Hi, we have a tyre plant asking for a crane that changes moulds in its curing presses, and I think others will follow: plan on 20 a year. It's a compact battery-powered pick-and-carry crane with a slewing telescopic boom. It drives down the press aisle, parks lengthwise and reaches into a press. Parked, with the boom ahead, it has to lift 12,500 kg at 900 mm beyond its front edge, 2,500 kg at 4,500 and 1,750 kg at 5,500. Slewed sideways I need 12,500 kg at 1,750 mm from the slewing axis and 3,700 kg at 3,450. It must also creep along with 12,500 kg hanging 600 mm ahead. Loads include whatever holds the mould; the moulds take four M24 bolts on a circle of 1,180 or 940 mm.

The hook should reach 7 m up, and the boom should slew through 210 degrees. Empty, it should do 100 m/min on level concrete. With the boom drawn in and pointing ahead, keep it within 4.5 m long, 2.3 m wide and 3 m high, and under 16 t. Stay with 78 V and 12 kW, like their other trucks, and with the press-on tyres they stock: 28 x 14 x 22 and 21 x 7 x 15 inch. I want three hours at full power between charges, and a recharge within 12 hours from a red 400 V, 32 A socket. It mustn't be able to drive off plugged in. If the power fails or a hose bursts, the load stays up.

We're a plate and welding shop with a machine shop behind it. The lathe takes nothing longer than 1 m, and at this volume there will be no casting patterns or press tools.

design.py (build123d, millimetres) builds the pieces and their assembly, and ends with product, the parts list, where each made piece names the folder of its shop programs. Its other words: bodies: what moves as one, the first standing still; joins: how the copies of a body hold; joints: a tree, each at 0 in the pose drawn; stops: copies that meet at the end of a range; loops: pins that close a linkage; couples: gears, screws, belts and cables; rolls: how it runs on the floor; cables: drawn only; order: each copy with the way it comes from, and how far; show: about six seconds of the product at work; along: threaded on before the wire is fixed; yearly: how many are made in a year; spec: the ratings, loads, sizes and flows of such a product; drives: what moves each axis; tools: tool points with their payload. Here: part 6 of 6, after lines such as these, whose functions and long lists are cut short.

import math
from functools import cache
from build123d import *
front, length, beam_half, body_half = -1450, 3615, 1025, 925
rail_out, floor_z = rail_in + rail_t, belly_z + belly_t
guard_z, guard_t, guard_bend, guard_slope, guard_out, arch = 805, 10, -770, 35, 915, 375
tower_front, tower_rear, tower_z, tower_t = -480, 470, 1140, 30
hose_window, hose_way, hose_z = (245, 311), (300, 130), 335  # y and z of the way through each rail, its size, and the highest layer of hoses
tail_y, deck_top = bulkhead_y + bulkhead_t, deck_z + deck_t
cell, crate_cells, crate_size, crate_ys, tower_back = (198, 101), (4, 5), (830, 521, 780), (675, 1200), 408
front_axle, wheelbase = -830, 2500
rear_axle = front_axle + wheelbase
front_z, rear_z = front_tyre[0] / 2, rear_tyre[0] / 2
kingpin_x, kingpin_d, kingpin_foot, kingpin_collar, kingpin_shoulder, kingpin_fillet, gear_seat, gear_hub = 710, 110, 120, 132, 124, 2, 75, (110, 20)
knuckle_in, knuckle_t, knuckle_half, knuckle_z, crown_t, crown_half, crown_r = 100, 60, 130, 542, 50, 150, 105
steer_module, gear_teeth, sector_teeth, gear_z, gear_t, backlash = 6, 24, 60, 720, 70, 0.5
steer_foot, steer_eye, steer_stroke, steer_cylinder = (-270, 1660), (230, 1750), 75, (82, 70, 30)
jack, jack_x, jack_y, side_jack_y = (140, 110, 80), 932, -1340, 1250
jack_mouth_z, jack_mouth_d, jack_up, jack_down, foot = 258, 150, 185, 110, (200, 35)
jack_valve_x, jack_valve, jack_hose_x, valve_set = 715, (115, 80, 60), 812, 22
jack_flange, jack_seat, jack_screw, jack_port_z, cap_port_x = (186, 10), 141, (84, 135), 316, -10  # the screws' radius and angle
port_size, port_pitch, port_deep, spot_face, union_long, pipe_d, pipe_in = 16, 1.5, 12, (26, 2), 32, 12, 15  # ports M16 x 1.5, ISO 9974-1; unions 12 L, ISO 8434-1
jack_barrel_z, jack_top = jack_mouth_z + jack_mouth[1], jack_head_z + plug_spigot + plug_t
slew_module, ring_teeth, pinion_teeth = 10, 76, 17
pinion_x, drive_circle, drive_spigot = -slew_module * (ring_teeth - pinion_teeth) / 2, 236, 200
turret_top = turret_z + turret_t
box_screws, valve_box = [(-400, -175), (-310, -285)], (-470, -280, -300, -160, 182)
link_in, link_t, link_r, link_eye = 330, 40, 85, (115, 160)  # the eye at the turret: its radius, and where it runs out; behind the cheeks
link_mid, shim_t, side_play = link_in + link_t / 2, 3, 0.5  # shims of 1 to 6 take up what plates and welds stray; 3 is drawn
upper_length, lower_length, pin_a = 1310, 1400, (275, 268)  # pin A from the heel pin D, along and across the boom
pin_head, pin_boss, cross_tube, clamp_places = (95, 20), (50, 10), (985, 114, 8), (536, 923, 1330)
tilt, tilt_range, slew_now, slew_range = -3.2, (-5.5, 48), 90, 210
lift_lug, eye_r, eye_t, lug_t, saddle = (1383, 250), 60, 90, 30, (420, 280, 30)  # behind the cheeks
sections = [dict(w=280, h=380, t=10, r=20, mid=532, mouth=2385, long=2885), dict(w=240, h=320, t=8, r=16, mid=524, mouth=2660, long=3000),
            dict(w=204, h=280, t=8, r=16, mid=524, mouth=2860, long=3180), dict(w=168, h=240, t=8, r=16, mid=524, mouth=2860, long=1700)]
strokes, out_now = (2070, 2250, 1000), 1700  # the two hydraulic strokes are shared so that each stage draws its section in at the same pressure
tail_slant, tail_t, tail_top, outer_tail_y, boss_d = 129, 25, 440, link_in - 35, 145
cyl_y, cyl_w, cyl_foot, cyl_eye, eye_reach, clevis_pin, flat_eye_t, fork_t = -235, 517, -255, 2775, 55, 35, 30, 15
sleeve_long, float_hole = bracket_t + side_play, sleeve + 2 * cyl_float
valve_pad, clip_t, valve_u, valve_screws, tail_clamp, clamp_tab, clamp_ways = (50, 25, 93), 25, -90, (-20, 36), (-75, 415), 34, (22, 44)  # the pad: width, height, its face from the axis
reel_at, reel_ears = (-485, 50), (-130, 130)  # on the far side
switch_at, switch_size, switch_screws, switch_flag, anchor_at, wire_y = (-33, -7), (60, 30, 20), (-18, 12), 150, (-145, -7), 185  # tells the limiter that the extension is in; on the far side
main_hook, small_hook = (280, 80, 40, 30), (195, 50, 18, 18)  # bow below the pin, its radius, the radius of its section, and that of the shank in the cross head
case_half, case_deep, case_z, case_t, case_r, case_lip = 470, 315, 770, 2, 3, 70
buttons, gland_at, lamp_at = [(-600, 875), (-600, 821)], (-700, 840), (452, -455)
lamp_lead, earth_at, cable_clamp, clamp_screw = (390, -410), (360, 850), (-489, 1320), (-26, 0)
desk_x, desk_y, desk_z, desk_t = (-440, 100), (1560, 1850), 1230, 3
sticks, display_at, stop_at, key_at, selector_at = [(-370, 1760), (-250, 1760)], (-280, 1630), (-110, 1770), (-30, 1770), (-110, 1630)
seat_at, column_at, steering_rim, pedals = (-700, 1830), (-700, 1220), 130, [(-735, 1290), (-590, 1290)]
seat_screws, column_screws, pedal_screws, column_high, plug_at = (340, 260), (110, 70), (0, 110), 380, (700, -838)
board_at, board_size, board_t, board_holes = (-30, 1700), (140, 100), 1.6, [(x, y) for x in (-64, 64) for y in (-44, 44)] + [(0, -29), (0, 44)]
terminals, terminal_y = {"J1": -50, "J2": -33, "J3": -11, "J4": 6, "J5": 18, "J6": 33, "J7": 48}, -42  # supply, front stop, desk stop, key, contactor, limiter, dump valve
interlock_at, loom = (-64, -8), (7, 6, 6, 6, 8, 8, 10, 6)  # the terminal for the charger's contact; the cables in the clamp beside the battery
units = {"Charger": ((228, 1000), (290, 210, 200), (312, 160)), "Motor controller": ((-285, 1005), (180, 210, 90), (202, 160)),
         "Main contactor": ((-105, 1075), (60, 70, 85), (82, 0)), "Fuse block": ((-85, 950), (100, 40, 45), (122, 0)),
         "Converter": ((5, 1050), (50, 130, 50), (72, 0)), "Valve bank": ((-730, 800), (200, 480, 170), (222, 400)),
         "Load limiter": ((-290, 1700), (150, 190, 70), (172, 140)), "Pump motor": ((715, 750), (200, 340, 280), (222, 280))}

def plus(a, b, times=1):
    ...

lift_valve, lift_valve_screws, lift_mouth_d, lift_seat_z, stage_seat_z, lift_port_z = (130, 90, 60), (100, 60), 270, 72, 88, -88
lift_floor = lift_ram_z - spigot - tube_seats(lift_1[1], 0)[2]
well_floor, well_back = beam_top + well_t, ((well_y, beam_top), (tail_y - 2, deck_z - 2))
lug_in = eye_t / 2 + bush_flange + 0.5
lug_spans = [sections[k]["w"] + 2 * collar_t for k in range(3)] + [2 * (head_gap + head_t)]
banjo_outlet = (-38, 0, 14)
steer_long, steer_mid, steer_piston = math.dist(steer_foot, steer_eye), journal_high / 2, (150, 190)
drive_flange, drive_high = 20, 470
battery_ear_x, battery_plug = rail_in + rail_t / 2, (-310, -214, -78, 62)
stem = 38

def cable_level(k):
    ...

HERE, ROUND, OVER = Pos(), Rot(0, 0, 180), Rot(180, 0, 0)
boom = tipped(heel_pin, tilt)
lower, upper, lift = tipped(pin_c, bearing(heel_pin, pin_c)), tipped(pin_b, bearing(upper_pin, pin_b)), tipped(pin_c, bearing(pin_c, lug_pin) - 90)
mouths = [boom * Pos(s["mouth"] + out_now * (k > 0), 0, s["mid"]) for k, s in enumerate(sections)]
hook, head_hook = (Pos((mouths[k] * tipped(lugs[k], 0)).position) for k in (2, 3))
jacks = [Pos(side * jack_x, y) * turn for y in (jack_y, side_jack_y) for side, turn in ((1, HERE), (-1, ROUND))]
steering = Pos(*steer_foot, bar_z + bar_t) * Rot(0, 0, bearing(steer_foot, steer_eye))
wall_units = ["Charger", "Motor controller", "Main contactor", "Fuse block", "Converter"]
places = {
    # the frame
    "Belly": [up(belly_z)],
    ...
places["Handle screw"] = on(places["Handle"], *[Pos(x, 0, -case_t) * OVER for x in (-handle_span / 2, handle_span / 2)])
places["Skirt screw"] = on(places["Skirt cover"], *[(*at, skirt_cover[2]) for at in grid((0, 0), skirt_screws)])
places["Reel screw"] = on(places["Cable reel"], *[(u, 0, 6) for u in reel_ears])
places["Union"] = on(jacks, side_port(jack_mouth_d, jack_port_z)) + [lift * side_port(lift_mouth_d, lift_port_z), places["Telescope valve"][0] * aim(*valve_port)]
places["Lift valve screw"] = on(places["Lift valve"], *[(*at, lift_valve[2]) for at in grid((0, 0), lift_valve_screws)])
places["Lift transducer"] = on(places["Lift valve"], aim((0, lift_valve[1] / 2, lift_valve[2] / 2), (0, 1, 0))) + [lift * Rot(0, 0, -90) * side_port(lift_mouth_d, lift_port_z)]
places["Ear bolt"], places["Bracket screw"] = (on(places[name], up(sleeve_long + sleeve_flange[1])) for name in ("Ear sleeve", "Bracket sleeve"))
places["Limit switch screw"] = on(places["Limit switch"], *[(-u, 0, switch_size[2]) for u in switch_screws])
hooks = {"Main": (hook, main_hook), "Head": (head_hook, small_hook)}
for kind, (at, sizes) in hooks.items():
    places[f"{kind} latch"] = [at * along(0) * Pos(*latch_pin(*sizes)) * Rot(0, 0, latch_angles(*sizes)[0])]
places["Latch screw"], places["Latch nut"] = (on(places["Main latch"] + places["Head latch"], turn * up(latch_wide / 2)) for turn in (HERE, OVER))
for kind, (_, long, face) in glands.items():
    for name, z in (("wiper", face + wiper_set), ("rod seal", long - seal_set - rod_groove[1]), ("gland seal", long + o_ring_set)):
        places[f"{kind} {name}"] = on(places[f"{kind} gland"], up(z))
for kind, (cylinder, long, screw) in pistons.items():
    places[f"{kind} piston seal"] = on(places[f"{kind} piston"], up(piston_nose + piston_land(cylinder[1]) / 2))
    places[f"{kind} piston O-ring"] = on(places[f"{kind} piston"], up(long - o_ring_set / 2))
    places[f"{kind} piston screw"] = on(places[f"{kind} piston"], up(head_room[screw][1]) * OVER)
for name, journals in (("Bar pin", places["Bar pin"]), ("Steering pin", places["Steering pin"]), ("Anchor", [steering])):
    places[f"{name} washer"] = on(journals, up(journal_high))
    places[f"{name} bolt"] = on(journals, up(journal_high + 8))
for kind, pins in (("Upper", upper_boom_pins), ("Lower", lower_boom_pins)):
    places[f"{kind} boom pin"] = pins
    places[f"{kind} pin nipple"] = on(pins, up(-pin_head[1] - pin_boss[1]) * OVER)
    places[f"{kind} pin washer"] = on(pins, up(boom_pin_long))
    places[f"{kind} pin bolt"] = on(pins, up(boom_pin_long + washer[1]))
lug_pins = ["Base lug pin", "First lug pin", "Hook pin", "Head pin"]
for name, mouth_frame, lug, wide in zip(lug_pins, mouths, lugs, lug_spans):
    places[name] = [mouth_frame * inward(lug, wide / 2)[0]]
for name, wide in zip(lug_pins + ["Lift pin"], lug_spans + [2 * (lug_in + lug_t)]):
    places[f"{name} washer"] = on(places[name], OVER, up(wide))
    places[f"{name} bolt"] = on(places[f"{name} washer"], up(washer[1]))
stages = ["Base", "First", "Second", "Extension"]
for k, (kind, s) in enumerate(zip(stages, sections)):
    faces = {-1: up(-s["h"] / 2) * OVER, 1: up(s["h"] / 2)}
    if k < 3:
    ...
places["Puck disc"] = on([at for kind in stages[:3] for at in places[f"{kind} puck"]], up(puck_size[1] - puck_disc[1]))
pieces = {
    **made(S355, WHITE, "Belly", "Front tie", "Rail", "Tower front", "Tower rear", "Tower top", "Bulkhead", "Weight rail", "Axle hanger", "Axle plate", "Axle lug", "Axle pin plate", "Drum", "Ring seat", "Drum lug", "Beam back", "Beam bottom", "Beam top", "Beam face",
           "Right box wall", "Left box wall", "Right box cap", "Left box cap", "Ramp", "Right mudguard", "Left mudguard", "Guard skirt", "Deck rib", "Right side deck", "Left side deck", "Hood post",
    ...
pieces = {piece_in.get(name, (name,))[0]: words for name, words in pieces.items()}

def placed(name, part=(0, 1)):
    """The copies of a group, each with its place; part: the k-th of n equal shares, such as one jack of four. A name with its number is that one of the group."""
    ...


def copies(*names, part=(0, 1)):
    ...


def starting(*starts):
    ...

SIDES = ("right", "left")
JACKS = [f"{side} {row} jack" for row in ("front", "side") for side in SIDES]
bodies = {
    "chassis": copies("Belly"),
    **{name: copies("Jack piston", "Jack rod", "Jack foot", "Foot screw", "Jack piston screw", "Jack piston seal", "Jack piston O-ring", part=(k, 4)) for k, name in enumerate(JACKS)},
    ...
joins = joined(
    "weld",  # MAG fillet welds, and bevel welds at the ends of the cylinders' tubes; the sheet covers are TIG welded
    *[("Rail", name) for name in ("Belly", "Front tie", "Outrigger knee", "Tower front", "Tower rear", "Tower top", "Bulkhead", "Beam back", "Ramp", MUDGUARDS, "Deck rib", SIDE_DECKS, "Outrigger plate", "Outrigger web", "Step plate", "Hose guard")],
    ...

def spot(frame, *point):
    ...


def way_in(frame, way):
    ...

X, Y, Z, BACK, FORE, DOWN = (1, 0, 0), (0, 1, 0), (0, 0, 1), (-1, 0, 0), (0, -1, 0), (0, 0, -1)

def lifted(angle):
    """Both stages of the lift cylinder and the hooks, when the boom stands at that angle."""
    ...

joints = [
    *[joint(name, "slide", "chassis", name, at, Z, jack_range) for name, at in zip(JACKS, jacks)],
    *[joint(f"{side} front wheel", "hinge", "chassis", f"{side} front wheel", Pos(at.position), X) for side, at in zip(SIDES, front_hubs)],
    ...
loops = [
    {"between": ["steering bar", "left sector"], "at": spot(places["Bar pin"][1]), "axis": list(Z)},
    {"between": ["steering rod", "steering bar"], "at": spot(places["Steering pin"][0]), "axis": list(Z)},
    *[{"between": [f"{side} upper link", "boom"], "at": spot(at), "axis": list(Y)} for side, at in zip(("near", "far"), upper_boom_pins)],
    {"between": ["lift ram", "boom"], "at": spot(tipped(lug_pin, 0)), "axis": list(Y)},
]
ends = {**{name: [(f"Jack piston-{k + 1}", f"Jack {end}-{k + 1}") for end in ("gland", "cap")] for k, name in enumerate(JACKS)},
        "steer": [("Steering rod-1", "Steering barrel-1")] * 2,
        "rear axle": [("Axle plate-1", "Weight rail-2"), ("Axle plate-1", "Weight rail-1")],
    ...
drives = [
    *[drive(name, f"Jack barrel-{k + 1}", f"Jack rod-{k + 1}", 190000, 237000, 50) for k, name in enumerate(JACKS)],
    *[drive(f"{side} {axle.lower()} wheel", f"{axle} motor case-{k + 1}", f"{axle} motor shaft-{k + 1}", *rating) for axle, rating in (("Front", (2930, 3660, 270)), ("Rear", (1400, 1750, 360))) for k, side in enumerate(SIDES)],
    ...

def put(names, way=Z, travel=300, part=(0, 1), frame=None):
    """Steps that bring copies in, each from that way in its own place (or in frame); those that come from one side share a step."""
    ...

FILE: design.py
def led(names, way, first, *moves, part=(0, 1), **words):
    """The same for a way with corners: the first move is in the copy's own place, the others in the product's frame."""
    return [{"put": step["put"], "path": [[v * first for v in step["from"]], *map(list, moves)], **words} for step in put(names, way, first, part)]


def together(names, way, travel, part=(0, 1), frame=HERE):
    """The parts of one bought unit."""
    return [{"put": copies(*names.split(", "), part=part), "from": way_in(frame, way), "travel": travel}]


def aside(name, *steps):
    return [{"group": name, "steps": [step for some in steps for step in some]}]


def fit(name, way, travel, frame=HERE):
    return [{"put": [f"@{name}"], "from": way_in(frame, way), "travel": travel}]


def built(name, way, travel, *steps, frame=HERE):
    return aside(name, *steps) + fit(name, way, travel, frame)


def sealed(kind, part=(0, 1)):
    """A gland with its wiper and its seals."""
    return put(f"{kind} gland", part=part) + put(f"{kind} wiper", DOWN, 60, part) + put(f"{kind} gland seal, {kind} rod seal", Z, 80, part)


def ringed(kind, part=(0, 1), *welded_on):
    """A piston with its O-ring and its seal, which follow the welding."""
    return put(", ".join([f"{kind} piston", *welded_on]), part=part) + put(f"{kind} piston O-ring", Z, 400 if welded_on else 30, part) + put(f"{kind} piston seal", DOWN, 100, part)


def pinned(name, wide):
    return put(name, DOWN, wide + 100) + put(f"{name} washer, {name} bolt", Z, 100)


def jack_steps(k):
    mine = (k, 4)
    ram = built(f"{JACKS[k]} rod", DOWN, 700, put("Jack rod", part=mine), built(f"{JACKS[k]} gland", Z, 350, sealed("Jack", mine)),
                built(f"{JACKS[k]} piston", Z, 120, ringed("Jack", mine)), put("Jack piston screw", Z, 120, mine))
    return (built(JACKS[k], DOWN, 700, put("Jack barrel, Jack cap", Z, 100, mine, HERE), put("Jack mouth", DOWN, 100, mine), ram)
            + put(f"Jack screw, Union-{k + 1}, Jack banjo", Z, 100, mine) + put("Jack foot, Foot screw", DOWN, 100, mine, HERE))


def wheel_steps(axle, k):
    mine, hub = (k, 2), places[f"{axle} motor case"][k]
    return (together(f"{axle} motor case, {axle} motor shaft", Z, 800, mine, hub) + put(f"{axle} motor screw", Z, 400, mine)
            + built(f"{SIDES[k]} {axle.lower()} wheel", Z, 600, put(f"{axle} rim, {axle} disc", Z, 400, mine), together(f"{axle} tyre band, {axle} tyre", Z, 400, mine, hub), frame=hub) + put(f"{axle} wheel bolt", Z, 350, mine))


def steering_steps(k):
    mine = (k, 2)
    return (together("Lower bearing cup, Lower bearing cone", DOWN, 500, mine) + put("Bearing spacer", Z, 300, mine) + together("Upper bearing cup, Upper bearing cone", Z, 300, mine)
            + built(f"{SIDES[k]} knuckle", DOWN, 700, put("Knuckle top, Kingpin", Z, 300, mine), put("Knuckle leg", DOWN, 100, mine, HERE))
            + led("Key", X, 20, (0, 0, 300), part=mine) + put("Steering gear, Kingpin washer, Kingpin bolt, Sector pivot", Z, 300, mine)
            + built(f"{SIDES[k]} sector", Z, 300, put("Steering arm, Steering sector, Sector screw", Z, 100, mine, HERE), put("Sector bush, Bar pin", DOWN, 100, mine)) + put("Sector washer, Sector bolt", Z, 200, mine))


def pucks_in(k):
    """The side pucks go into their holes from inside the empty section, each with its disc."""
    name, steps = f"{stages[k]} puck", []
    for i, ((copy, at), disc) in enumerate(zip(placed(name).items(), copies("Puck disc", part=(k, 3)))):
        steps += aside(copy.lower(), put(f"{name}-{i + 1}"), put(disc, Z, 20)) + [{"put": [f"@{copy.lower()}"], "path": [[v * 30 for v in way_in(at, DOWN)], [v * 300 for v in way_in(mouths[k], X)]]}]
    return steps


def tail_pads(k):
    return put(f"{stages[k]} tail keeper", Z, 80) + put(f"{stages[k]} tail pad" + ", Thick tail pad" * (k == 1), DOWN, 80) + put(f"{stages[k]} tail screw, {stages[k]} side pad, {stages[k]} side screw" + ", Thick pad screw" * (k == 1), Z, 80)


def mouth_pads(k, *inner):
    """The pads get their inserts and slide in at the mouth between their keepers, while the section inside it (these pieces) is drawn out."""
    drawn_out = {"aside": {copy: [v * 500 for v in way_in(boom, X)] for copy in copies(*inner)}} if inner else {}
    steps = []
    for side, copy in enumerate(copies(f"{stages[k]} mouth pad", *["Thick mouth pad"] * (k == 0))):
        ahead, behind = (put(f"{stages[k]} mouth keeper", X, 250, (2 * side + i, 4), boom) for i in (0, 1))
        steps += aside(copy.lower(), put(copy), put(f"{stages[k]} insert", Z, 30, (side, 2))) + [{**step, **drawn_out} for step in behind + fit(copy.lower(), X, 200, boom) + ahead]
    return steps + put(f"{stages[k]} mouth screw, {stages[k]} keeper screw", Z, 200)


def balled(kind, k):
    """A spherical bearing: it is pressed into a link from the inner side, and into the yoke from the outer."""
    ball = f"Turret ball-{k + 1 + 2 * ('Upper link', 'Lower link', 'Yoke').index(kind)}"
    return together(f"{kind} bearing-{k + 1}, {ball}", Z, 100, frame=places[f"{kind} bearing"][k])


def collared(kind):
    return put(f"{kind} section bottom, {kind} section top, {kind} strap-2") + put(f"{kind} strap-1", DOWN) + put(f"{kind} collar-1") + put(f"{kind} collar-2", DOWN)


frame_steps = [
    put("Belly") + put("Rail-1", X, 200, frame=HERE) + put("Rail-2", BACK, 200, frame=HERE) + put("Tower front, Tower rear, Bulkhead, Hose guard", Z, 1000, frame=HERE) + put("Tower top") + put("Front tie", DOWN),
    put("Beam back, Beam bottom, Beam top, Beam face", FORE, 300, frame=HERE) + put("Ramp", Z, 700),
    put("Outrigger plate-1, Outrigger plate-3, Outrigger web, Outrigger plate-2, Outrigger plate-4", Z, 1100, frame=HERE) + put("Outrigger knee", DOWN, 300, frame=HERE),
    put("Right box wall, Left box wall, Right box cap, Left box cap, Right mudguard, Left mudguard", Z, 900) + put("Guard skirt", DOWN, 700, frame=HERE),
    put("Deck rib", DOWN, 400, frame=HERE) + put("Right side deck, Left side deck, Hood post, Step plate, Footwell", Z, 900, frame=HERE),
    put("Drum, Ring seat") + put("Drum lug", X, 200),
    put("Weight rail, Axle hanger", Y, 500, frame=HERE) + put("Weight plate, Rear skirt", Z, 700, frame=HERE),
]
running_gear_steps = [
    *[jack_steps(k) for k in range(4)], *[built(f"{name} valve", DOWN, 300, put("Jack valve, Jack transducer", Z, 80, (k, 4))) for k, name in enumerate(JACKS)], put("Jack valve screw"),
    built("rear axle", Z, 700, put("Axle plate, Kingpin housing, Steering anchor, Axle lug", Z, 200), put("Axle bush", DOWN, 100)) + put("Axle shim", DOWN, 500, frame=HERE) + put("Axle pin, Axle pin plate, Axle pin screw", Z, 450),
    *[steering_steps(k) for k in (0, 1)],
    built("steering bar", Z, 300, put("Steering bar"), put("Bar bush, Steering pin", DOWN, 100)) + together("Steering barrel, Steering rod", Z, 300),
    put("Bar pin washer, Steering pin washer, Anchor washer, Bar pin bolt, Steering pin bolt, Anchor bolt"),
    *[wheel_steps(axle, k) for axle in ("Front", "Rear") for k in (0, 1)],
    put("Weight stud, Upper weight", DOWN, 600), *[put(copy, DOWN, 600) for copy in copies("Counterweight")], put("Weight nut", Z, 200) + put("Pedal, Pedal screw, Top weight, Rear deck, Deck bolt, Step screw", Z, 700) + put("Skirt cover, Skirt screw", Z, 100),
]
power_steps = [
    led("Battery", Y, 130, (0, 0, 1200)) + put("Rear battery, Battery screw, Pump motor, Valve bank, Power unit screw", Z, 1200) + put(", ".join(wall_units) + ", Unit screw, Earth lug, Earth screw", Z, 1100),
    aside("front housing", put("Front housing"), put("Housing floor", DOWN, 100), put("Handle, Handle screw", Z, 60, (0, 2)), put("Lid lug", Z, 60, (0, 3)), put("Lid lug", Z, 60, (1, 3)), put("Front stop button, Lamp button, Cable gland, Housing nut", Z, 60)),
    [{"put": ["@front housing"], "path": [[0, 0, 50], [0, -1100, 0]]}],
    led("Housing screw", Z, 30, (0, 0, 500)) + led("Housing lid", Z, 35, (0, -700, 0)) + put("Lid knob-1, Lid knob-2, Lid knob-3, Lid knob-4, Work lamp, Lamp grommet") + put("Cable clamp, Cable clamp screw, Load limiter, Limiter screw, Spacer, Stop board, Board screw", Z, 600),
    *[built(f"{side} hood", Z, 800, put("Side hood", part=(k, 2)), put("Side panel", FORE, 100, (k, 2), HERE), put("Rear panel", Y, 100, (k, 2), HERE)) for k, side in enumerate(SIDES)], put("Hood knob", Z, 100),
    built("battery box", Z, 600, put("Battery cover back"), put("Battery cover side", FORE, 100, frame=HERE), put("Lid lug", Z, 100, (2, 3))),
    built("battery cover", Z, 200, put("Battery cover"), put("Handle, Handle screw", Z, 60, (1, 2))) + put("Lid knob", Z, 100, (2, 3)),
    built("desk", Z, 600, put("Desk"), put("Desk back", DOWN, 100), put("Joystick, Display, Key switch, Hook selector, Desk stop button", Z, 100), put("Desk nut", Z, 400)) + put("Cover screw", Z, 600),
    built("tank", Z, 700, put("Tank bottom, Tank wall, Tank baffle, Outer tank wall, Tank top, Handrail", Z, 100, frame=HERE), put("Tank boss, Drain plug, Sight glass", Z, 50)),
    put("Tank screw", Z, 600) + put("Tank filter, Filter screw, Filler cap, Tank hatch, Hatch screw", Z, 400),
    put("Seat", Z, 600) + led("Seat bolt", Z, 20, (0, 600, 0), part=(0, 2)) + together("Steering column, Steering wheel", Z, 600) + led("Seat bolt", Z, 30, (0, 150, 0), (-500, 0, 0), part=(1, 2)),
    put("Guard pad, Ramp pad, Pad screw", Z, 600) + put("Charging plug", Z, 600, frame=HERE),
]
lift_cylinder_steps = [
    put("Lift barrel, Lift mouth, Lift yoke", Z, 200, frame=lift) + put("Lift base", DOWN, 100) + put("Yoke eye", Z, 100) + balled("Yoke", 0) + balled("Yoke", 1) + put("Union-5, Yoke nipple", Z, 50),
    built("lift stage", Z, 1500, put("Lift stage piston"), put("Lift stage liner, Lift stage, Lift stage stop, Lift stage mouth", Z, 1400, frame=lift), put("Lift stage seal", DOWN, 100), frame=lift),
    built("lift gland", Z, 300, sealed("Lift"), frame=lift),
    built("lift ram", Z, 1400, put("Lift rod"), put("Lift eye", Z, 100, frame=lift), put("Eye bush", DOWN, 100), put("Eye nipple", Z, 50), built("lift stage gland", DOWN, 1400, sealed("Lift stage"), frame=lift),
          built("lift piston", DOWN, 150, ringed("Lift"), frame=lift), put("Lift piston screw", Z, 150), frame=lift),
    put("Lift valve, Lift valve screw, Lift transducer-1", Z, 120) + led("Lift transducer-2", Z, 25, (-300, 0, 0)),
]
turret_steps = [
    together("Inner race, Outer race", Z, 300) + put("Inner ring screw", Z, 200),
    built("turret", Z, 300, put("Turret base, Turret rib, Rear turret skirt, Front turret skirt, Cheek", Z, 200, frame=HERE), put("Front turret lid", X, 200), put("Rear turret lid", BACK, 400)),
    led("Outer ring bolt", Z, 240, (0, 900, 0), part=(0, 2)) + led("Outer ring bolt", Z, 240, (0, -900, 0), part=(1, 2)) + together("Slew drive, Slew pinion", Z, 1300) + put("Drive screw, Slew encoder, Turret valves, Turret valve screw", Z, 1100),
    built("lift cylinder", Z, 2200, *lift_cylinder_steps, frame=lift),
    built("lower links", BACK, 1000, put("Link tube"), put("Lower link-1", Z, 100), put("Lower link-2", DOWN, 100), put("Lower pin stop, Lower link eye", Z, 100), balled("Lower link", 0), balled("Lower link", 1), put("Link clamp, Link clamp screw", Z, 100), frame=lower),
    put("Link shim", Z, 200, (1, 2), HERE) + put("Yoke shim", Z, 200, frame=HERE) + put("Lower turret pin", DOWN, 300),
    *[built(f"{side} upper link", Z, 600, put("Upper link, Upper pin stop, Upper link eye", Z, 100, (k, 2), places["Upper pin stop"][k]), balled("Upper link", k)) for k, side in enumerate(("near", "far"))],
    put("Link shim", Z, 200, (0, 2), HERE) + put("Upper turret pin", DOWN, 300) + put("Turret ball washer, Turret ball screw", Z, 100),
]
telescope_steps = [
    put("Telescope barrel") + put("Barrel ear, Telescope mouth", X, 300, frame=boom) + put("Telescope base, Barrel eye", BACK, 100, frame=boom) + put("Valve pad"),
    built("return pipe", Z, 100, put("Return pipe"), *[put(copy, DOWN, 2400) for copy in copies("Pipe clip")[::-1]], frame=boom),
    built("telescope valve", BACK, 60, put("Telescope valve"), put("Union-6", Z, 30), put("Telescope valve O-ring", DOWN, 30), frame=boom) + put("Telescope valve screw", Z, 100),
]
rod_steps = [
    built("telescope stage", X, 1200, put("Telescope stage piston"), put("Telescope liner, Telescope stage, Stage stop, Telescope stage mouth", X, 2700, frame=boom), put("Telescope stage seal", DOWN, 100), frame=boom),
    built("telescope gland", X, 2000, sealed("Telescope"), frame=boom),
    built("telescope rod", X, 2800, put("Telescope rod"), put("Rod eye", X, 100), built("telescope stage gland", BACK, 2800, sealed("Telescope stage"), frame=boom),
          built("telescope piston", BACK, 400, ringed("Telescope", (0, 1), "Rod stop"), frame=boom), put("Telescope piston screw", Z, 100), frame=boom),
]
boom_steps = [
    put("Base boom bottom, Base boom top, Tail cover, Tail band") + put("Inner tail plate-1") + put("Tail tube", Z) + put("Inner tail plate-2", DOWN) + put("Tail boss") + put("Outer tail plate-1, Tail doubler-1") + put("Outer tail plate-2, Tail doubler-2", DOWN),
    put("Lift saddle, Lift lug, Base strap", DOWN, 300, frame=boom) + put("Saddle side-1, Base lug-1, Adjuster boss") + put("Saddle side-2, Base lug-2", DOWN) + put("Fork plate, Tail fork, Barrel lug", FORE, 300, frame=boom),
    put("Outer boom bush, Inner boom bush", DOWN, 100) + pucks_in(0),
    built("first section", X, 1200, collared("First"), put("Stage bracket, Stage gusset", FORE, 100, frame=boom), tail_pads(1), pucks_in(1),
          built("second section", X, 3200, collared("Second"), put("Nose fork", FORE, 100, frame=boom), tail_pads(2), pucks_in(2), frame=boom), mouth_pads(1, *starting("Second section", "Second collar", "Second strap", "Second tail", "Second side", "Second puck"), "Nose fork", *copies("Puck disc", part=(2, 3))),
          built("extension", X, 1800, put("Extension bottom, Extension top, Extension end"), put("Head plate", X, 100), tail_pads(3), frame=boom), mouth_pads(2, *starting("Extension"), "Head plate"), put("Lock pin", DOWN, 300), frame=boom),
    mouth_pads(0) + put("Base lock nut, Base adjuster", Z, 150),
    built("telescope cylinder", FORE, 400, *telescope_steps, *rod_steps, frame=boom),
    *[led("Bracket sleeve", Z, sleeve_long + 1, [v * 200 for v in way_in(boom, way)], part=(k, 2)) for k, way in enumerate((Z, DOWN))],
    put("Bracket screw, Ear sleeve, Ear bolt, Clevis pin, Nose pin, Clevis washer, Clevis bolt", Z, 100) + put("First lock nut, First adjuster, Second lock nut, Second adjuster", Z, 200) + put("Tail clamp, Tail clamp screw, Cable reel, Reel screw, Wire anchor, Limit switch, Limit switch screw", Z, 200),
    together("Main cross head, Main hook", DOWN, 200) + together("Head cross head, Head hook", DOWN, 200), *[pinned(name, wide) for name, wide in zip(lug_pins, lug_spans)],
]
hook_bow = spot(hook, 0, 0, -main_hook[0])
order = [step for steps in (
    *frame_steps, *running_gear_steps, *power_steps, *turret_steps,
    built("boom", Z, 1000, *boom_steps) + put("Pin shim", BACK, 200, (1, 2), HERE) + put("Lower boom pin", DOWN, 300),
    led("Lift pin", DOWN, 2 * (lug_in + lug_t) + 10, (700, 0, -40)) + led("Lift pin washer, Lift pin bolt", Z, 60, (700, 0, -40)),
    put("Pin shim", Z, 200, (0, 2), HERE) + put("Upper boom pin", DOWN, 300) + led("Upper pin washer, Upper pin bolt", Z, 70, (250, 0, -130)) + put("Lower pin washer, Lower pin bolt", Z, 70),
    put("Cap screw, Cap nipple, Upper pin nipple, Lower pin nipple", Z, 100),
    built("canopy", Z, 400, put("Post foot, Roof post, Roof beam", Z, 100, frame=HERE), put("Roof bow-1, Roof bow-2", X, 200), put("Roof sheet")) + put("Post bolt", Z, 400),
    [{"put": ["Load ring-1"], "turn": {"at": hook_bow, "axis": list(X), "angle": 90}, "path": [[0, 0, 20], [0, 300, 0]]}],
    [{"put": copies(f"{kind} latch"), "path": [[0, 0, 6], [0, 100, 0]]} for kind in hooks] + put("Latch screw, Latch nut", Z, 40),
    built("fixture", DOWN, 200, put("Fixture cross, Fixture drum, Fixture lid, Fixture boss")),
) for step in steps]

# ================================================================ hoses and cables
def cable(d, *way, finish="black rubber"):
    """way: a body's name, then the corners that it carries, and so on. The corners are rounded."""
    corners, body = [], "chassis"
    for item in way:
        if isinstance(item, str):
            body = item
        else:
            corners.append((body, Vector(item)))
    through = []
    for (body, start), (next_body, end) in zip(corners, corners[1:]):
        run = end - start
        lead = run.normalized() * min(4 * d, 0.45 * run.length)
        through += [[name, [round(v, 1) for v in at], [round(v, 4) for v in run.normalized()]]
                    for name, at in ((body, start + lead * bool(through)), (next_body, end - lead * (end is not corners[-1][1])))]
    return {"d": d, "finish": finish, "through": through}


def level(k):
    """The hoses cross the tower in three layers, under the guard."""
    return hose_z - 24 * (k // 4)


wire_z = level(12)


def lane(k, reach):
    """One of twelve hoses from the valve bank: down through the left side deck, in through the rail and across to x = reach."""
    x, y, start = -579 + k % 4 * 20, hose_window[0] + 20 * (k - 5.5), 575 + 18 * k
    return [(-630, start, 670), (x, start, 670), (x, start, level(k)), (x, y, level(k)), (reach, y, level(k))]


def forward(k, inner):
    """The same, on through the tower's front wall, and in to x = inner."""
    x, y = -355 + 22 * k, -650 + 22 * k
    return lane(k, x) + [(x, y, level(k)), (inner, y, level(k))]


def jack_pipes(y):
    """From a jack's valve, whose middle is at that y, to the union under the flange and to the banjo on the cap."""
    start, riser, outlet = jack_valve_x + jack_valve[0] / 2 - jack_x, jack_hose_x - jack_x, plus(banjo_outlet, (cap_port_x, 0, jack_top))
    side = math.copysign(17, y)
    return ([(start, 0, jack_port_z), (spot_face[1] - jack_mouth_d / 2 - union_long, 0, jack_port_z)],
            [(start, side, 295), (riser, side, 295), (riser, side, outlet[2]), (outlet[0] - 30, 0, outlet[2]), outlet])


def to_rear_motor(side, x, y):
    knuckle, port_x = f"{SIDES[side < 0]} knuckle", kingpin_x - knuckle_in - knuckle_t - 13
    return [(side * x, 1400, 325), (side * x, 1400, 480), (side * (x - 25), 1500, 480), knuckle, (side * port_x, rear_axle + y, 470), (side * port_x, rear_axle + y, rear_z + 82)]


def up_the_ring(x, y, z):
    """The slack bundle: it rises through the guard on the slewing axis, and swings round with the turret, behind the lift cylinder."""
    return [(x, 0, 385), "turret", (-90, y, 490), (-90, y, 1380), (-75, y, 1660 + z), (-75, -230, 1660 + z), (valve_box[1], -230, 1660 + z)]


def round_the_tail(side, k):
    """From the turret's valves along a lower link and round the heel, to the clamp on the boom."""
    y, low = side * link_mid, -link_r - clamp_ways[k]
    wall, wide = side * (sections[0]["w"] / 2 + tail_t + clamp_ways[k]), 20 * k
    return ["lower links", *[spot(lower, u, y, low) for u in (-clamp_places[0] + 130, -lower_length - 20)], "boom",
            *[spot(boom, *at) for at in ((-140 - wide, y, -45 - wide), (-215 - wide, side * 315, 95), (-228 - wide, side * 275, 250), (-185 - wide / 2, wall + side * 25, 385), (-115, wall, tail_clamp[1]), (110, wall, tail_clamp[1]))]]


def past_battery(k):
    """The k-th cable of the loom that runs outside the battery's cover, through the clamp, and in under the desk."""
    x, z = -300 + 12 * k, cable_level(k)
    return [(cable_clamp[0], 1535, z), (x, 1535, z), (x, 1590, 1085)]


def to_desk(k, *end):
    """One of the control cables from the front housing, along the left rail and round the battery."""
    x, z, wall, lane_z = -345 + 12 * k, 1065, -420 + 12 * (k % 4), 900 + 15 * (k // 4)
    return [(-280 + 12 * k, -600, 850 - 3 * k), (-280 + 12 * k, -420, 850 - 3 * k), (wall, -280, lane_z), (wall, 190, lane_z + 50), (x, 340, z), (x, 488, z), (-440, 488, z), (cable_clamp[0], 488, cable_level(k)), *past_battery(k), *end]


def terminal(name):
    """The way down to a terminal block on the stop board."""
    x, y = plus(board_at, (terminals[name], terminal_y))
    return [(x, y - 50, 980), (x, y - 50, 889), (x, y - 5, 889)]


def to_limiter(k):
    """The way down to the k-th socket on the load limiter."""
    x, y = units["Load limiter"][0][0] - 55 + 22 * (k % 6), units["Load limiter"][0][1] - 60 + 60 * (k // 6)
    return [(x, y, 1040), (x, y, deck_top + units["Load limiter"][1][2])]


def through_tower(side, k, z):
    """From the front housing along a rail, through the tower's rear wall."""
    x, high = side * (415 - 20 * (k % 2)), 1000 + 22 * (k // 2)
    return [(side * (285 - 20 * k), -560, z), (side * (285 - 20 * k), -410, z), (x, -250, high), (x, 190, high), (side * (372 - 20 * k), 340, 1050)]


RED_LEAD, PIPE = "red rubber", "zinc steel"
switch_y = (lug_spans[2] + switch_size[2]) / 2
# Each hose ends in a crimped fitting in its port, and the motors have a leak-oil and a brake line beside these; only the main hoses' ways are drawn
hoses = [
    cable(35, (393, 1677, 1372), (393, 1540, 1372), (393, 1540, 1100), (555, 1530, 960), (555, 1000, 960), (555, 1000, 675), (665, 1000, 675)),  # tank to pump
    cable(20, *lane(10, 570), (570, 740, level(10)), (570, 740, 700), (570, 950, 700), (665, 950, 700)),  # pump to valve bank
    cable(20, *lane(11, 520), (520, 700, level(11)), (520, 700, 1060), (520, 1545, 1060), (520, 1545, 1372), (520, 1865, 1372), (431, 1865, 1372)),  # return to the filter
    *[cable(17, *forward(k, x), (x, front_axle + y, 355), (-245, front_axle + y, 355)) for k, (x, y) in enumerate(((-190, 50), (-168, -50)))],  # front wheel motors
    *[cable(17, (-245, front_axle, front_z + z), (245, front_axle, front_z + z)) for z in (-55, 55)],
    *[cable(14, *lane(8 + k, x), (x, 1000, 325), *to_rear_motor(1, x, y)) for k, (x, y) in enumerate(((540, -20), (560, 20)))],  # rear wheel motors
    *[cable(14, (-630, y0, 600), (-x, y0, 600), (-x, y0, 325), *to_rear_motor(-1, x, y)) for y0, x, y in ((600, 530, -20), (640, 555, 20))],
    *[cable(10, *forward(2 + k, -120 + 20 * k), (-120 + 20 * k, -1100, 330), (-120 + 20 * k, y, 330), (-657, y, 330)) for k, y in enumerate((-1335, -1353))],  # jacks
    *[cable(10, (-657, y, 330), (657, y, 330)) for y in (-1371, -1389)],
    *[cable(10, *lane(6 + k, x), (x, 1000, 300), (x, y, 300), (657, y, 300)) for k, (x, y) in enumerate(((585, 1265), (605, 1235)))],
    *[cable(10, (-630, y0, 600), (-580, y0, 600), (-580, y0, z), (-590, y, z), (-657, y, z)) for y0, y, z in ((680, 1265, 300), (720, 1235, 318))],
    *[cable(pipe_d, *[spot(at, *corner) for corner in way], finish=PIPE) for at, y in zip(jacks, (-valve_set, valve_set, 0, 0)) for way in jack_pipes(y)],
    *[cable(14, (x, 1040, 650), (x, 1085, 650), (x, 1085, z), (-540, 1085, z), (-540, column_at[1], z), (column_at[0] + 42, column_at[1], z)) for x, z in ((-670, 950), (-700, 985))],  # steering unit
    *[cable(10, (column_at[0] + 42, 1250, high), (x, 1250, high), (x, 1320, high), (x, 1320, z), (-525, 1400, z), (-525, 1550, z), (spot(steering, u, -100)[0], 1550, z), "steering barrel", spot(steering, u, -100, steer_mid), spot(steering, u, -steer_cylinder[0] / 2, steer_mid))
      for x, high, z, u in ((-565, 905, 795, 70), (-550, 925, 815, 275))],
    *[cable(20, *lane(4 + k, x), (x, 0, level(4)), *up_the_ring(x, y, z)) for k, (x, y, z) in enumerate(((-11, 66, 30), (11, 44, 0)))],  # turret
    *[cable(12, "turret", (x, -190, 1700), (x, -120, 1700), (x, -120, 1900), (x, -54, 1900)) for x in (pinion_x - 22, pinion_x - 2)],  # slew motor
    *[cable(d, "turret", (valve_box[1], -255, 1635 - z), (-30 + z, -255, 1635 - z), (-30 + z, -110, 1620), (z, -110, 1400), "lift barrel", spot(lift, -125, -95 - z, -700), spot(lift, -155, -z, lift_floor - 70), spot(lift, -65, -z, lift_floor - 70))
      for d, z in ((20, 0), (8, 16))],  # lift, and the pilot line that opens its valve
    cable(16, "turret", (valve_box[1], -180, 1712), (-130, -180, 1712), (-110, -80, 1745), "lift barrel", spot(lift, -260, 0, lift_port_z), spot(places["Union"][4], 0, 0, union_long)),  # lowering
    *[cable(16, "turret", (valve_box[1], -215 - 30 * k, 1712), (-200 + 25 * k, -215 - 30 * k, 1730), (-170 + 25 * k, -link_mid, 1760 - 22 * k), *round_the_tail(-1, k),
            *[spot(boom, *at) for at in ((185 + 25 * k, -182, 452), (240 + 25 * k, -153, 468), (240 + 25 * k, -153, 610), (130, -215 - 20 * k, 672), (20, cyl_y + 12 - 24 * k, 672), (valve_u - 32, cyl_y + 12 - 24 * k, 666))]) for k in (0, 1)],  # telescope
]

# 78 V, battery, 154 A rated and 250 A peak: battery with its own fuse and plug, 250 A fuse, main contactor, motor controller (400 A), pump motor; 70 mm2 cables.
# 400 V 3-phase, 16 A: charging plug to the charger, which feeds the battery with 80 A through the 100 A fuse. The plug's earth goes to the earth screw, and from there to charger and housing.
# 24 V, converter behind the 10 A fuse, 16 A: stop board. Key switch, the charger's interlock contact and both stop buttons hold its two relays in, and these feed the contactor's coil (0.6 A) and the dump valve (1.2 A):
#   a stop button drops the pump and the pressure, the wheel and slew brakes spring on, and the holding valves keep the load up. The limiter's lockout relay drops the dump valve alone.
#   The charger's contact is open while the plug has mains, so that nothing moves until it is pulled.
# 24 V and CAN, load limiter: joysticks, pedals, seat switch, hook selector, display, motor controller, valve bank (travel, steering, jacks) and, through the ring, the turret's valves (slew, lift, telescope).
# Sensors, 4-20 mA or CAN: the jack valves and their transducers to the valve bank; both lift transducers, slew encoder and cable reel to the turret's valves; the extension's switch through the reel.
#   The limiter weighs by the piston side's force less the rod side's. The lamp (3 A) hangs on its button.
leads = [
    cable(16, *[(300, sum(crate_ys) / 2 + y, floor_z + crate_size[2] + z) for y, z in ((-60, -5), (-60, 60), (60, 60), (60, -5))]),  # from crate to crate
    cable(16, (-115, -505, 930), (-115, -505, 850), *through_tower(-1, 5, 815), (-272, crate_ys[0] + battery_plug[2], 1050), finish=RED_LEAD),
    cable(16, (-60, -505, 970), (-60, -505, 1005), (-90, -520, 1005), (-90, -520, 1040), finish=RED_LEAD),
    cable(16, (-105, -565, 1075), (-105, -640, 1075), (-230, -640, 1075), (-230, -570, 1075), finish=RED_LEAD),
    cable(16, (-225, -540, 900), (-225, -540, 850), *through_tower(-1, 6, 840), (-252, crate_ys[0] + battery_plug[2], 1050)),
    *[cable(16, (x, -530, 900), (x, -530, 860 - 40 * k), (x, -660, 860 - 40 * k), (200, -660, 860 - 40 * k), *through_tower(1, 2 + k, 860 - 40 * k), (332 - 20 * k, 488, 1060 - 25 * k), (620, 488, 1060 - 25 * k),
            (715, 660 + 50 * k, 1040), (715, 660 + 50 * k, 820), finish=finish) for k, (x, finish) in enumerate(((-340, RED_LEAD), (-300, "black rubber")))],
    *[cable(10, (x, y, 895), (x, y, 850), (end[0], y, 850), (end[0], end[1], 880), end, finish=finish) for x, y, end, finish in ((170, -560, (-55, -505, 930), RED_LEAD), (200, -600, (-205, -560, 900), "black rubber"))],  # charger
    *[cable(4, (earth_at[0] - 30, tower_front - 3.2, earth_at[1]), (earth_at[0] - 55, tower_front - 15, earth_at[1]), *way, finish="#8fb03a rubber")
      for way in ([(300, -630, 850), (300, -630, 895)], [(305, -520, 820), (420, -520, 820), (420, tower_front - 7, 820)])],  # earth
    cable(14, (330, -650, 895), (330, -650, gland_at[1]), (380, *gland_at), (540, *gland_at), (600, -790, guard_z + 22), (640, plug_at[1], guard_z + 34), (plug_at[0], plug_at[1], guard_z + 34)),
    cable(5, (-45, -505, 970), (-45, -505, 1000), (-20, -505, 1000), finish=RED_LEAD),
    cable(5, (5, -530, 1020), (5, -600, 1020), (-215, -600, 950), (-215, -570, 950)),
    cable(7, (5, -505, 985), (5, -505, 900), (5, -600, 890), *to_desk(0, *terminal("J1"))),
    cable(6, (-105, -565, 1050), (-105, -620, 1050), (-150, -620, 880), *to_desk(1, *terminal("J5"))),
    cable(6, (stem - case_half, *buttons[0]), (-380, *buttons[0]), *to_desk(2, *terminal("J2"))),
    cable(6, (-260, -510, 900), (-260, -510, 880), (-244, -640, 880), *to_desk(3, *to_limiter(0))),
    cable(6, (120, -620, 895), (120, -620, 872), (-150, -620, 872), *to_desk(7, *[(*plus(board_at, plus(interlock_at, (-back, 0))), z) for back, z in ((50, 1000), (50, 889), (5, 889))])),  # the charger's interlock contact
    cable(6, (20, -505, 985), (20, -505, 905), (20, -700, 800), (-380, -700, 800), (-380, *buttons[1]), (stem - case_half, *buttons[1])),
    cable(6, (stem - case_half, buttons[1][0] + 6, buttons[1][1]), (-330, buttons[1][0] + 6, 805), (0, -560, 805), (0, -430, 805), (*lamp_lead, 1000), (*lamp_lead, 1260), (lamp_at[0] - 15, lamp_at[1] + 12, 1290)),
    *[cable(6, (*at, desk_z - stem), (*at, 1100), *to_limiter(6 + k)) for k, at in enumerate((*sticks, display_at))],
    cable(6, (*selector_at, desk_z - stem), (*selector_at, 1130), *to_limiter(10)),
    *[cable(6, (*at, desk_z - stem), (*at, 1100), *terminal(name)) for at, name in ((stop_at, "J3"), (key_at, "J4"))],
    cable(6, *to_limiter(5)[::-1], *terminal("J6")),
    cable(6, (seat_at[0] + 135, seat_at[1] - 100, 920), (-530, seat_at[1] - 100, 920), (-510, 1528, 920), (-400, 1528, 1020), *to_limiter(9)),  # seat switch
    *[cable(6, (x, y + 38, well_floor + 15), (x, 1385 + 12 * k, well_floor + 15), (-550, 1385 + 12 * k, well_floor + 15), (-550 - 12 * k, 1460, 885), (-550 - 12 * k, 1540 + 12 * k, 885), (-500, 1540 + 12 * k, 900), (-400, 1540 + 12 * k, 1000), *to_limiter(1 + k))
      for k, (x, y) in enumerate(pedals)],
    *[cable(8, *start, *past_battery(4 + k)[::-1], (cable_clamp[0], 824 + 56 * k, cable_level(4 + k)), (-680, 824 + 56 * k, cable_level(4 + k)), (-680, 824 + 56 * k, 780))
      for k, start in enumerate((to_limiter(3)[::-1], terminal("J7")[::-1]))],
    cable(10, *to_limiter(4)[::-1], *past_battery(6)[::-1], (cable_clamp[0], 780, cable_level(6)), (-506, 700, cable_level(6)), (-506, 700, wire_z), (-506, 300, wire_z), (30, 300, wire_z), (30, 0, wire_z), *up_the_ring(30, 84, -30)),
    *[cable(6, (-630, 590 + 25 * k, 570), (-504, 590 + 25 * k, 570), (-504, 590 + 25 * k, z), *way, spot(at, 0, 0, 90), spot(at, 0, 0, 60)) for k, (at, z, way) in enumerate(zip(places["Jack transducer"], (wire_z, wire_z - 7, wire_z - 14, 290), (
        [(-504, 160, wire_z), (-262, 160, wire_z), (-262, -560, wire_z), (100, -700, wire_z), (100, -1150, wire_z), (100, -1232, 310)],
        [(-504, 175, wire_z - 7), (-250, 175, wire_z - 7), (-250, -560, wire_z - 7), (-150, -700, wire_z - 7), (-150, -1150, wire_z - 7), (-150, -1232, 310)],
        [(-504, 330, wire_z - 14), (-485, 330, wire_z - 7), (620, 330, wire_z - 7), (620, 1000, 320), (620, 1110, 320)], [(-530, 1000, 290), (-530, 1110, 290)])))],
    cable(6, "turret", (pinion_x, 0, turret_top + drive_high + 50), (pinion_x, 0, 2050), (-375, -100, 2030), (-375, -230, 1900), (-375, -230, 1790)),
    cable(6, "turret", (valve_box[1], -205, 1625), (-110, -205, 1635), (-110, 110, 1635), (-30, 110, 1400), "lift barrel", spot(lift, -100, 130, -700), spot(lift, -40, 155, lift_floor + 40), spot(places["Lift transducer"][0], 0, 0, 100), spot(places["Lift transducer"][0], 0, 0, 60)),
    cable(6, "turret", (valve_box[1], -195, 1650), (-125, -195, 1650), (-125, 200, 1650), "lift barrel", spot(lift, -120, 255, lift_port_z - 70), spot(lift, -15, 255, lift_port_z - 42), spot(places["Lift transducer"][1], 0, 0, 79), spot(places["Lift transducer"][1], 0, 0, 60)),
    cable(8, "turret", (-440, -190, 1700), (-440, 200, 1700), (-200, 250, 1740), (-170, link_mid, 1760), *round_the_tail(1, 0), spot(boom, 250, 150, 520), spot(mouths[0], reel_at[0] - 250, 150, 0), spot(mouths[0], reel_at[0] - 95, 170, 25)),
    cable(5, "boom", spot(mouths[0], reel_at[0], wire_y, reel_at[1] - 100), "second section", *[spot(mouths[2], u, y, anchor_at[1]) for u, y in ((anchor_at[0] - 60, wire_y), (anchor_at[0] + 35, wire_y), (anchor_at[0] + 45, switch_y), (switch_at[0] - switch_size[0] / 2, switch_y))]),  # the reel's measuring cable, whose cores serve the extension's switch
]
cables = hoses + leads

product = {
    "name": "Slewing pick-and-carry crane",
    "yearly": 20,
    "pieces": pieces,
    "bodies": bodies,
    "joins": joins,
    "joints": joints,
    "loops": loops,
    "stops": [{"joint": j["name"], "at": at, "between": copies(*pair)} for j in joints for at, pair in zip(j.get("range", ()), ends.get(j["name"], ()))],
    "couples": [*[{"follows": f"{side} kingpin", "drive": f"{side} sector", "ratio": -sector_teeth / gear_teeth, "between": [f"Steering gear-{k + 1}", f"Steering sector-{k + 1}"]} for k, side in enumerate(SIDES)],
                {"follows": "pinion", "drive": "slew", "ratio": -ring_teeth / pinion_teeth, "between": ["Slew pinion-1", "Inner race-1"]}],
    "rolls": {"along": list(FORE), "wheels": [[f"{side} {axle.lower()} wheel", f"{axle} tyre-{k + 1}"] for axle in ("Front", "Rear") for k, side in enumerate(SIDES)]},
    "drives": drives,
    # The limiter chooses its chart by the slew encoder, the jacks' transducers, the hook selector and the extension's switch. The charts keep to about 80 % of the tipping load on jacks, and 75 % on wheels.
    # Main hook, only while the switch sees the extension right in:
    #   on jacks, boom within 15 degrees of ahead: 12,500 kg up to 900 beyond the front beam, and 2,500 kg at 4,500;
    #   on wheels, where a load locks the slew within those 15 degrees and holds travel to a walking pace: 12,500 kg up to 600, 10,000 kg at 900, and further out as on jacks;
    #   on jacks, slewed further: 12,500 kg up to a radius of 1,750, 7,000 kg at 2,350, 3,700 kg at 3,450 and 1,700 kg at 5,950.
    # Head hook, by the selector, and always when the switch is open or its cable broken. The limiter adds 181 to the reel's length, and 1,181 when the switch is open, and weighs at that hook:
    #   ahead, on jacks or wheels: 3,200 kg up to 3,700 beyond the front beam, 2,500 kg at 4,500 and 1,750 kg at 5,500;
    #   on jacks, slewed further: 3,200 kg up to a radius of 3,750, 2,400 kg at 4,650, 1,700 kg at 5,950 and 1,350 kg at 6,950.
    "tools": [{"on": "Main hook-1", "at": spot(hook, 0, 0, main_hook[2] - main_hook[0] - main_hook[1]), "payload_kg": 12500}],
    "cables": cables,
    "order": order,
    "show": [
        {"move": lifted(2), "seconds": 0.6},
        {"move": {"telescope": -out_now}, "seconds": 1},
        {"move": {"slew": -slew_now}, "seconds": 1.2},
        {"move": {name: jack_up for name in JACKS}, "seconds": 0.5},
        {"move": {"roll": 1200}, "seconds": 1},
        {"move": {"steer": 45, "steering wheel": 270}, "seconds": 0.5},
        {"move": {"steer": 0, "steering wheel": 0, **{name: 0 for name in JACKS}}, "seconds": 0.5},
        {"move": lifted(35), "seconds": 1.2},
        {"move": {"telescope": 0, "telescope second stage": 1200}, "seconds": 1.2},
    ],
    "spec": {"grams": 13600000 + 270000,
             "size": [None, length, 2650], "volts": 78, "watts": 12000,
             "loads": [{"in": f"{name}-1", "bar": 250} for name in ("Jack barrel", "Lift barrel", "Lift stage liner", "Telescope barrel", "Telescope stage", "Telescope liner")]},
}
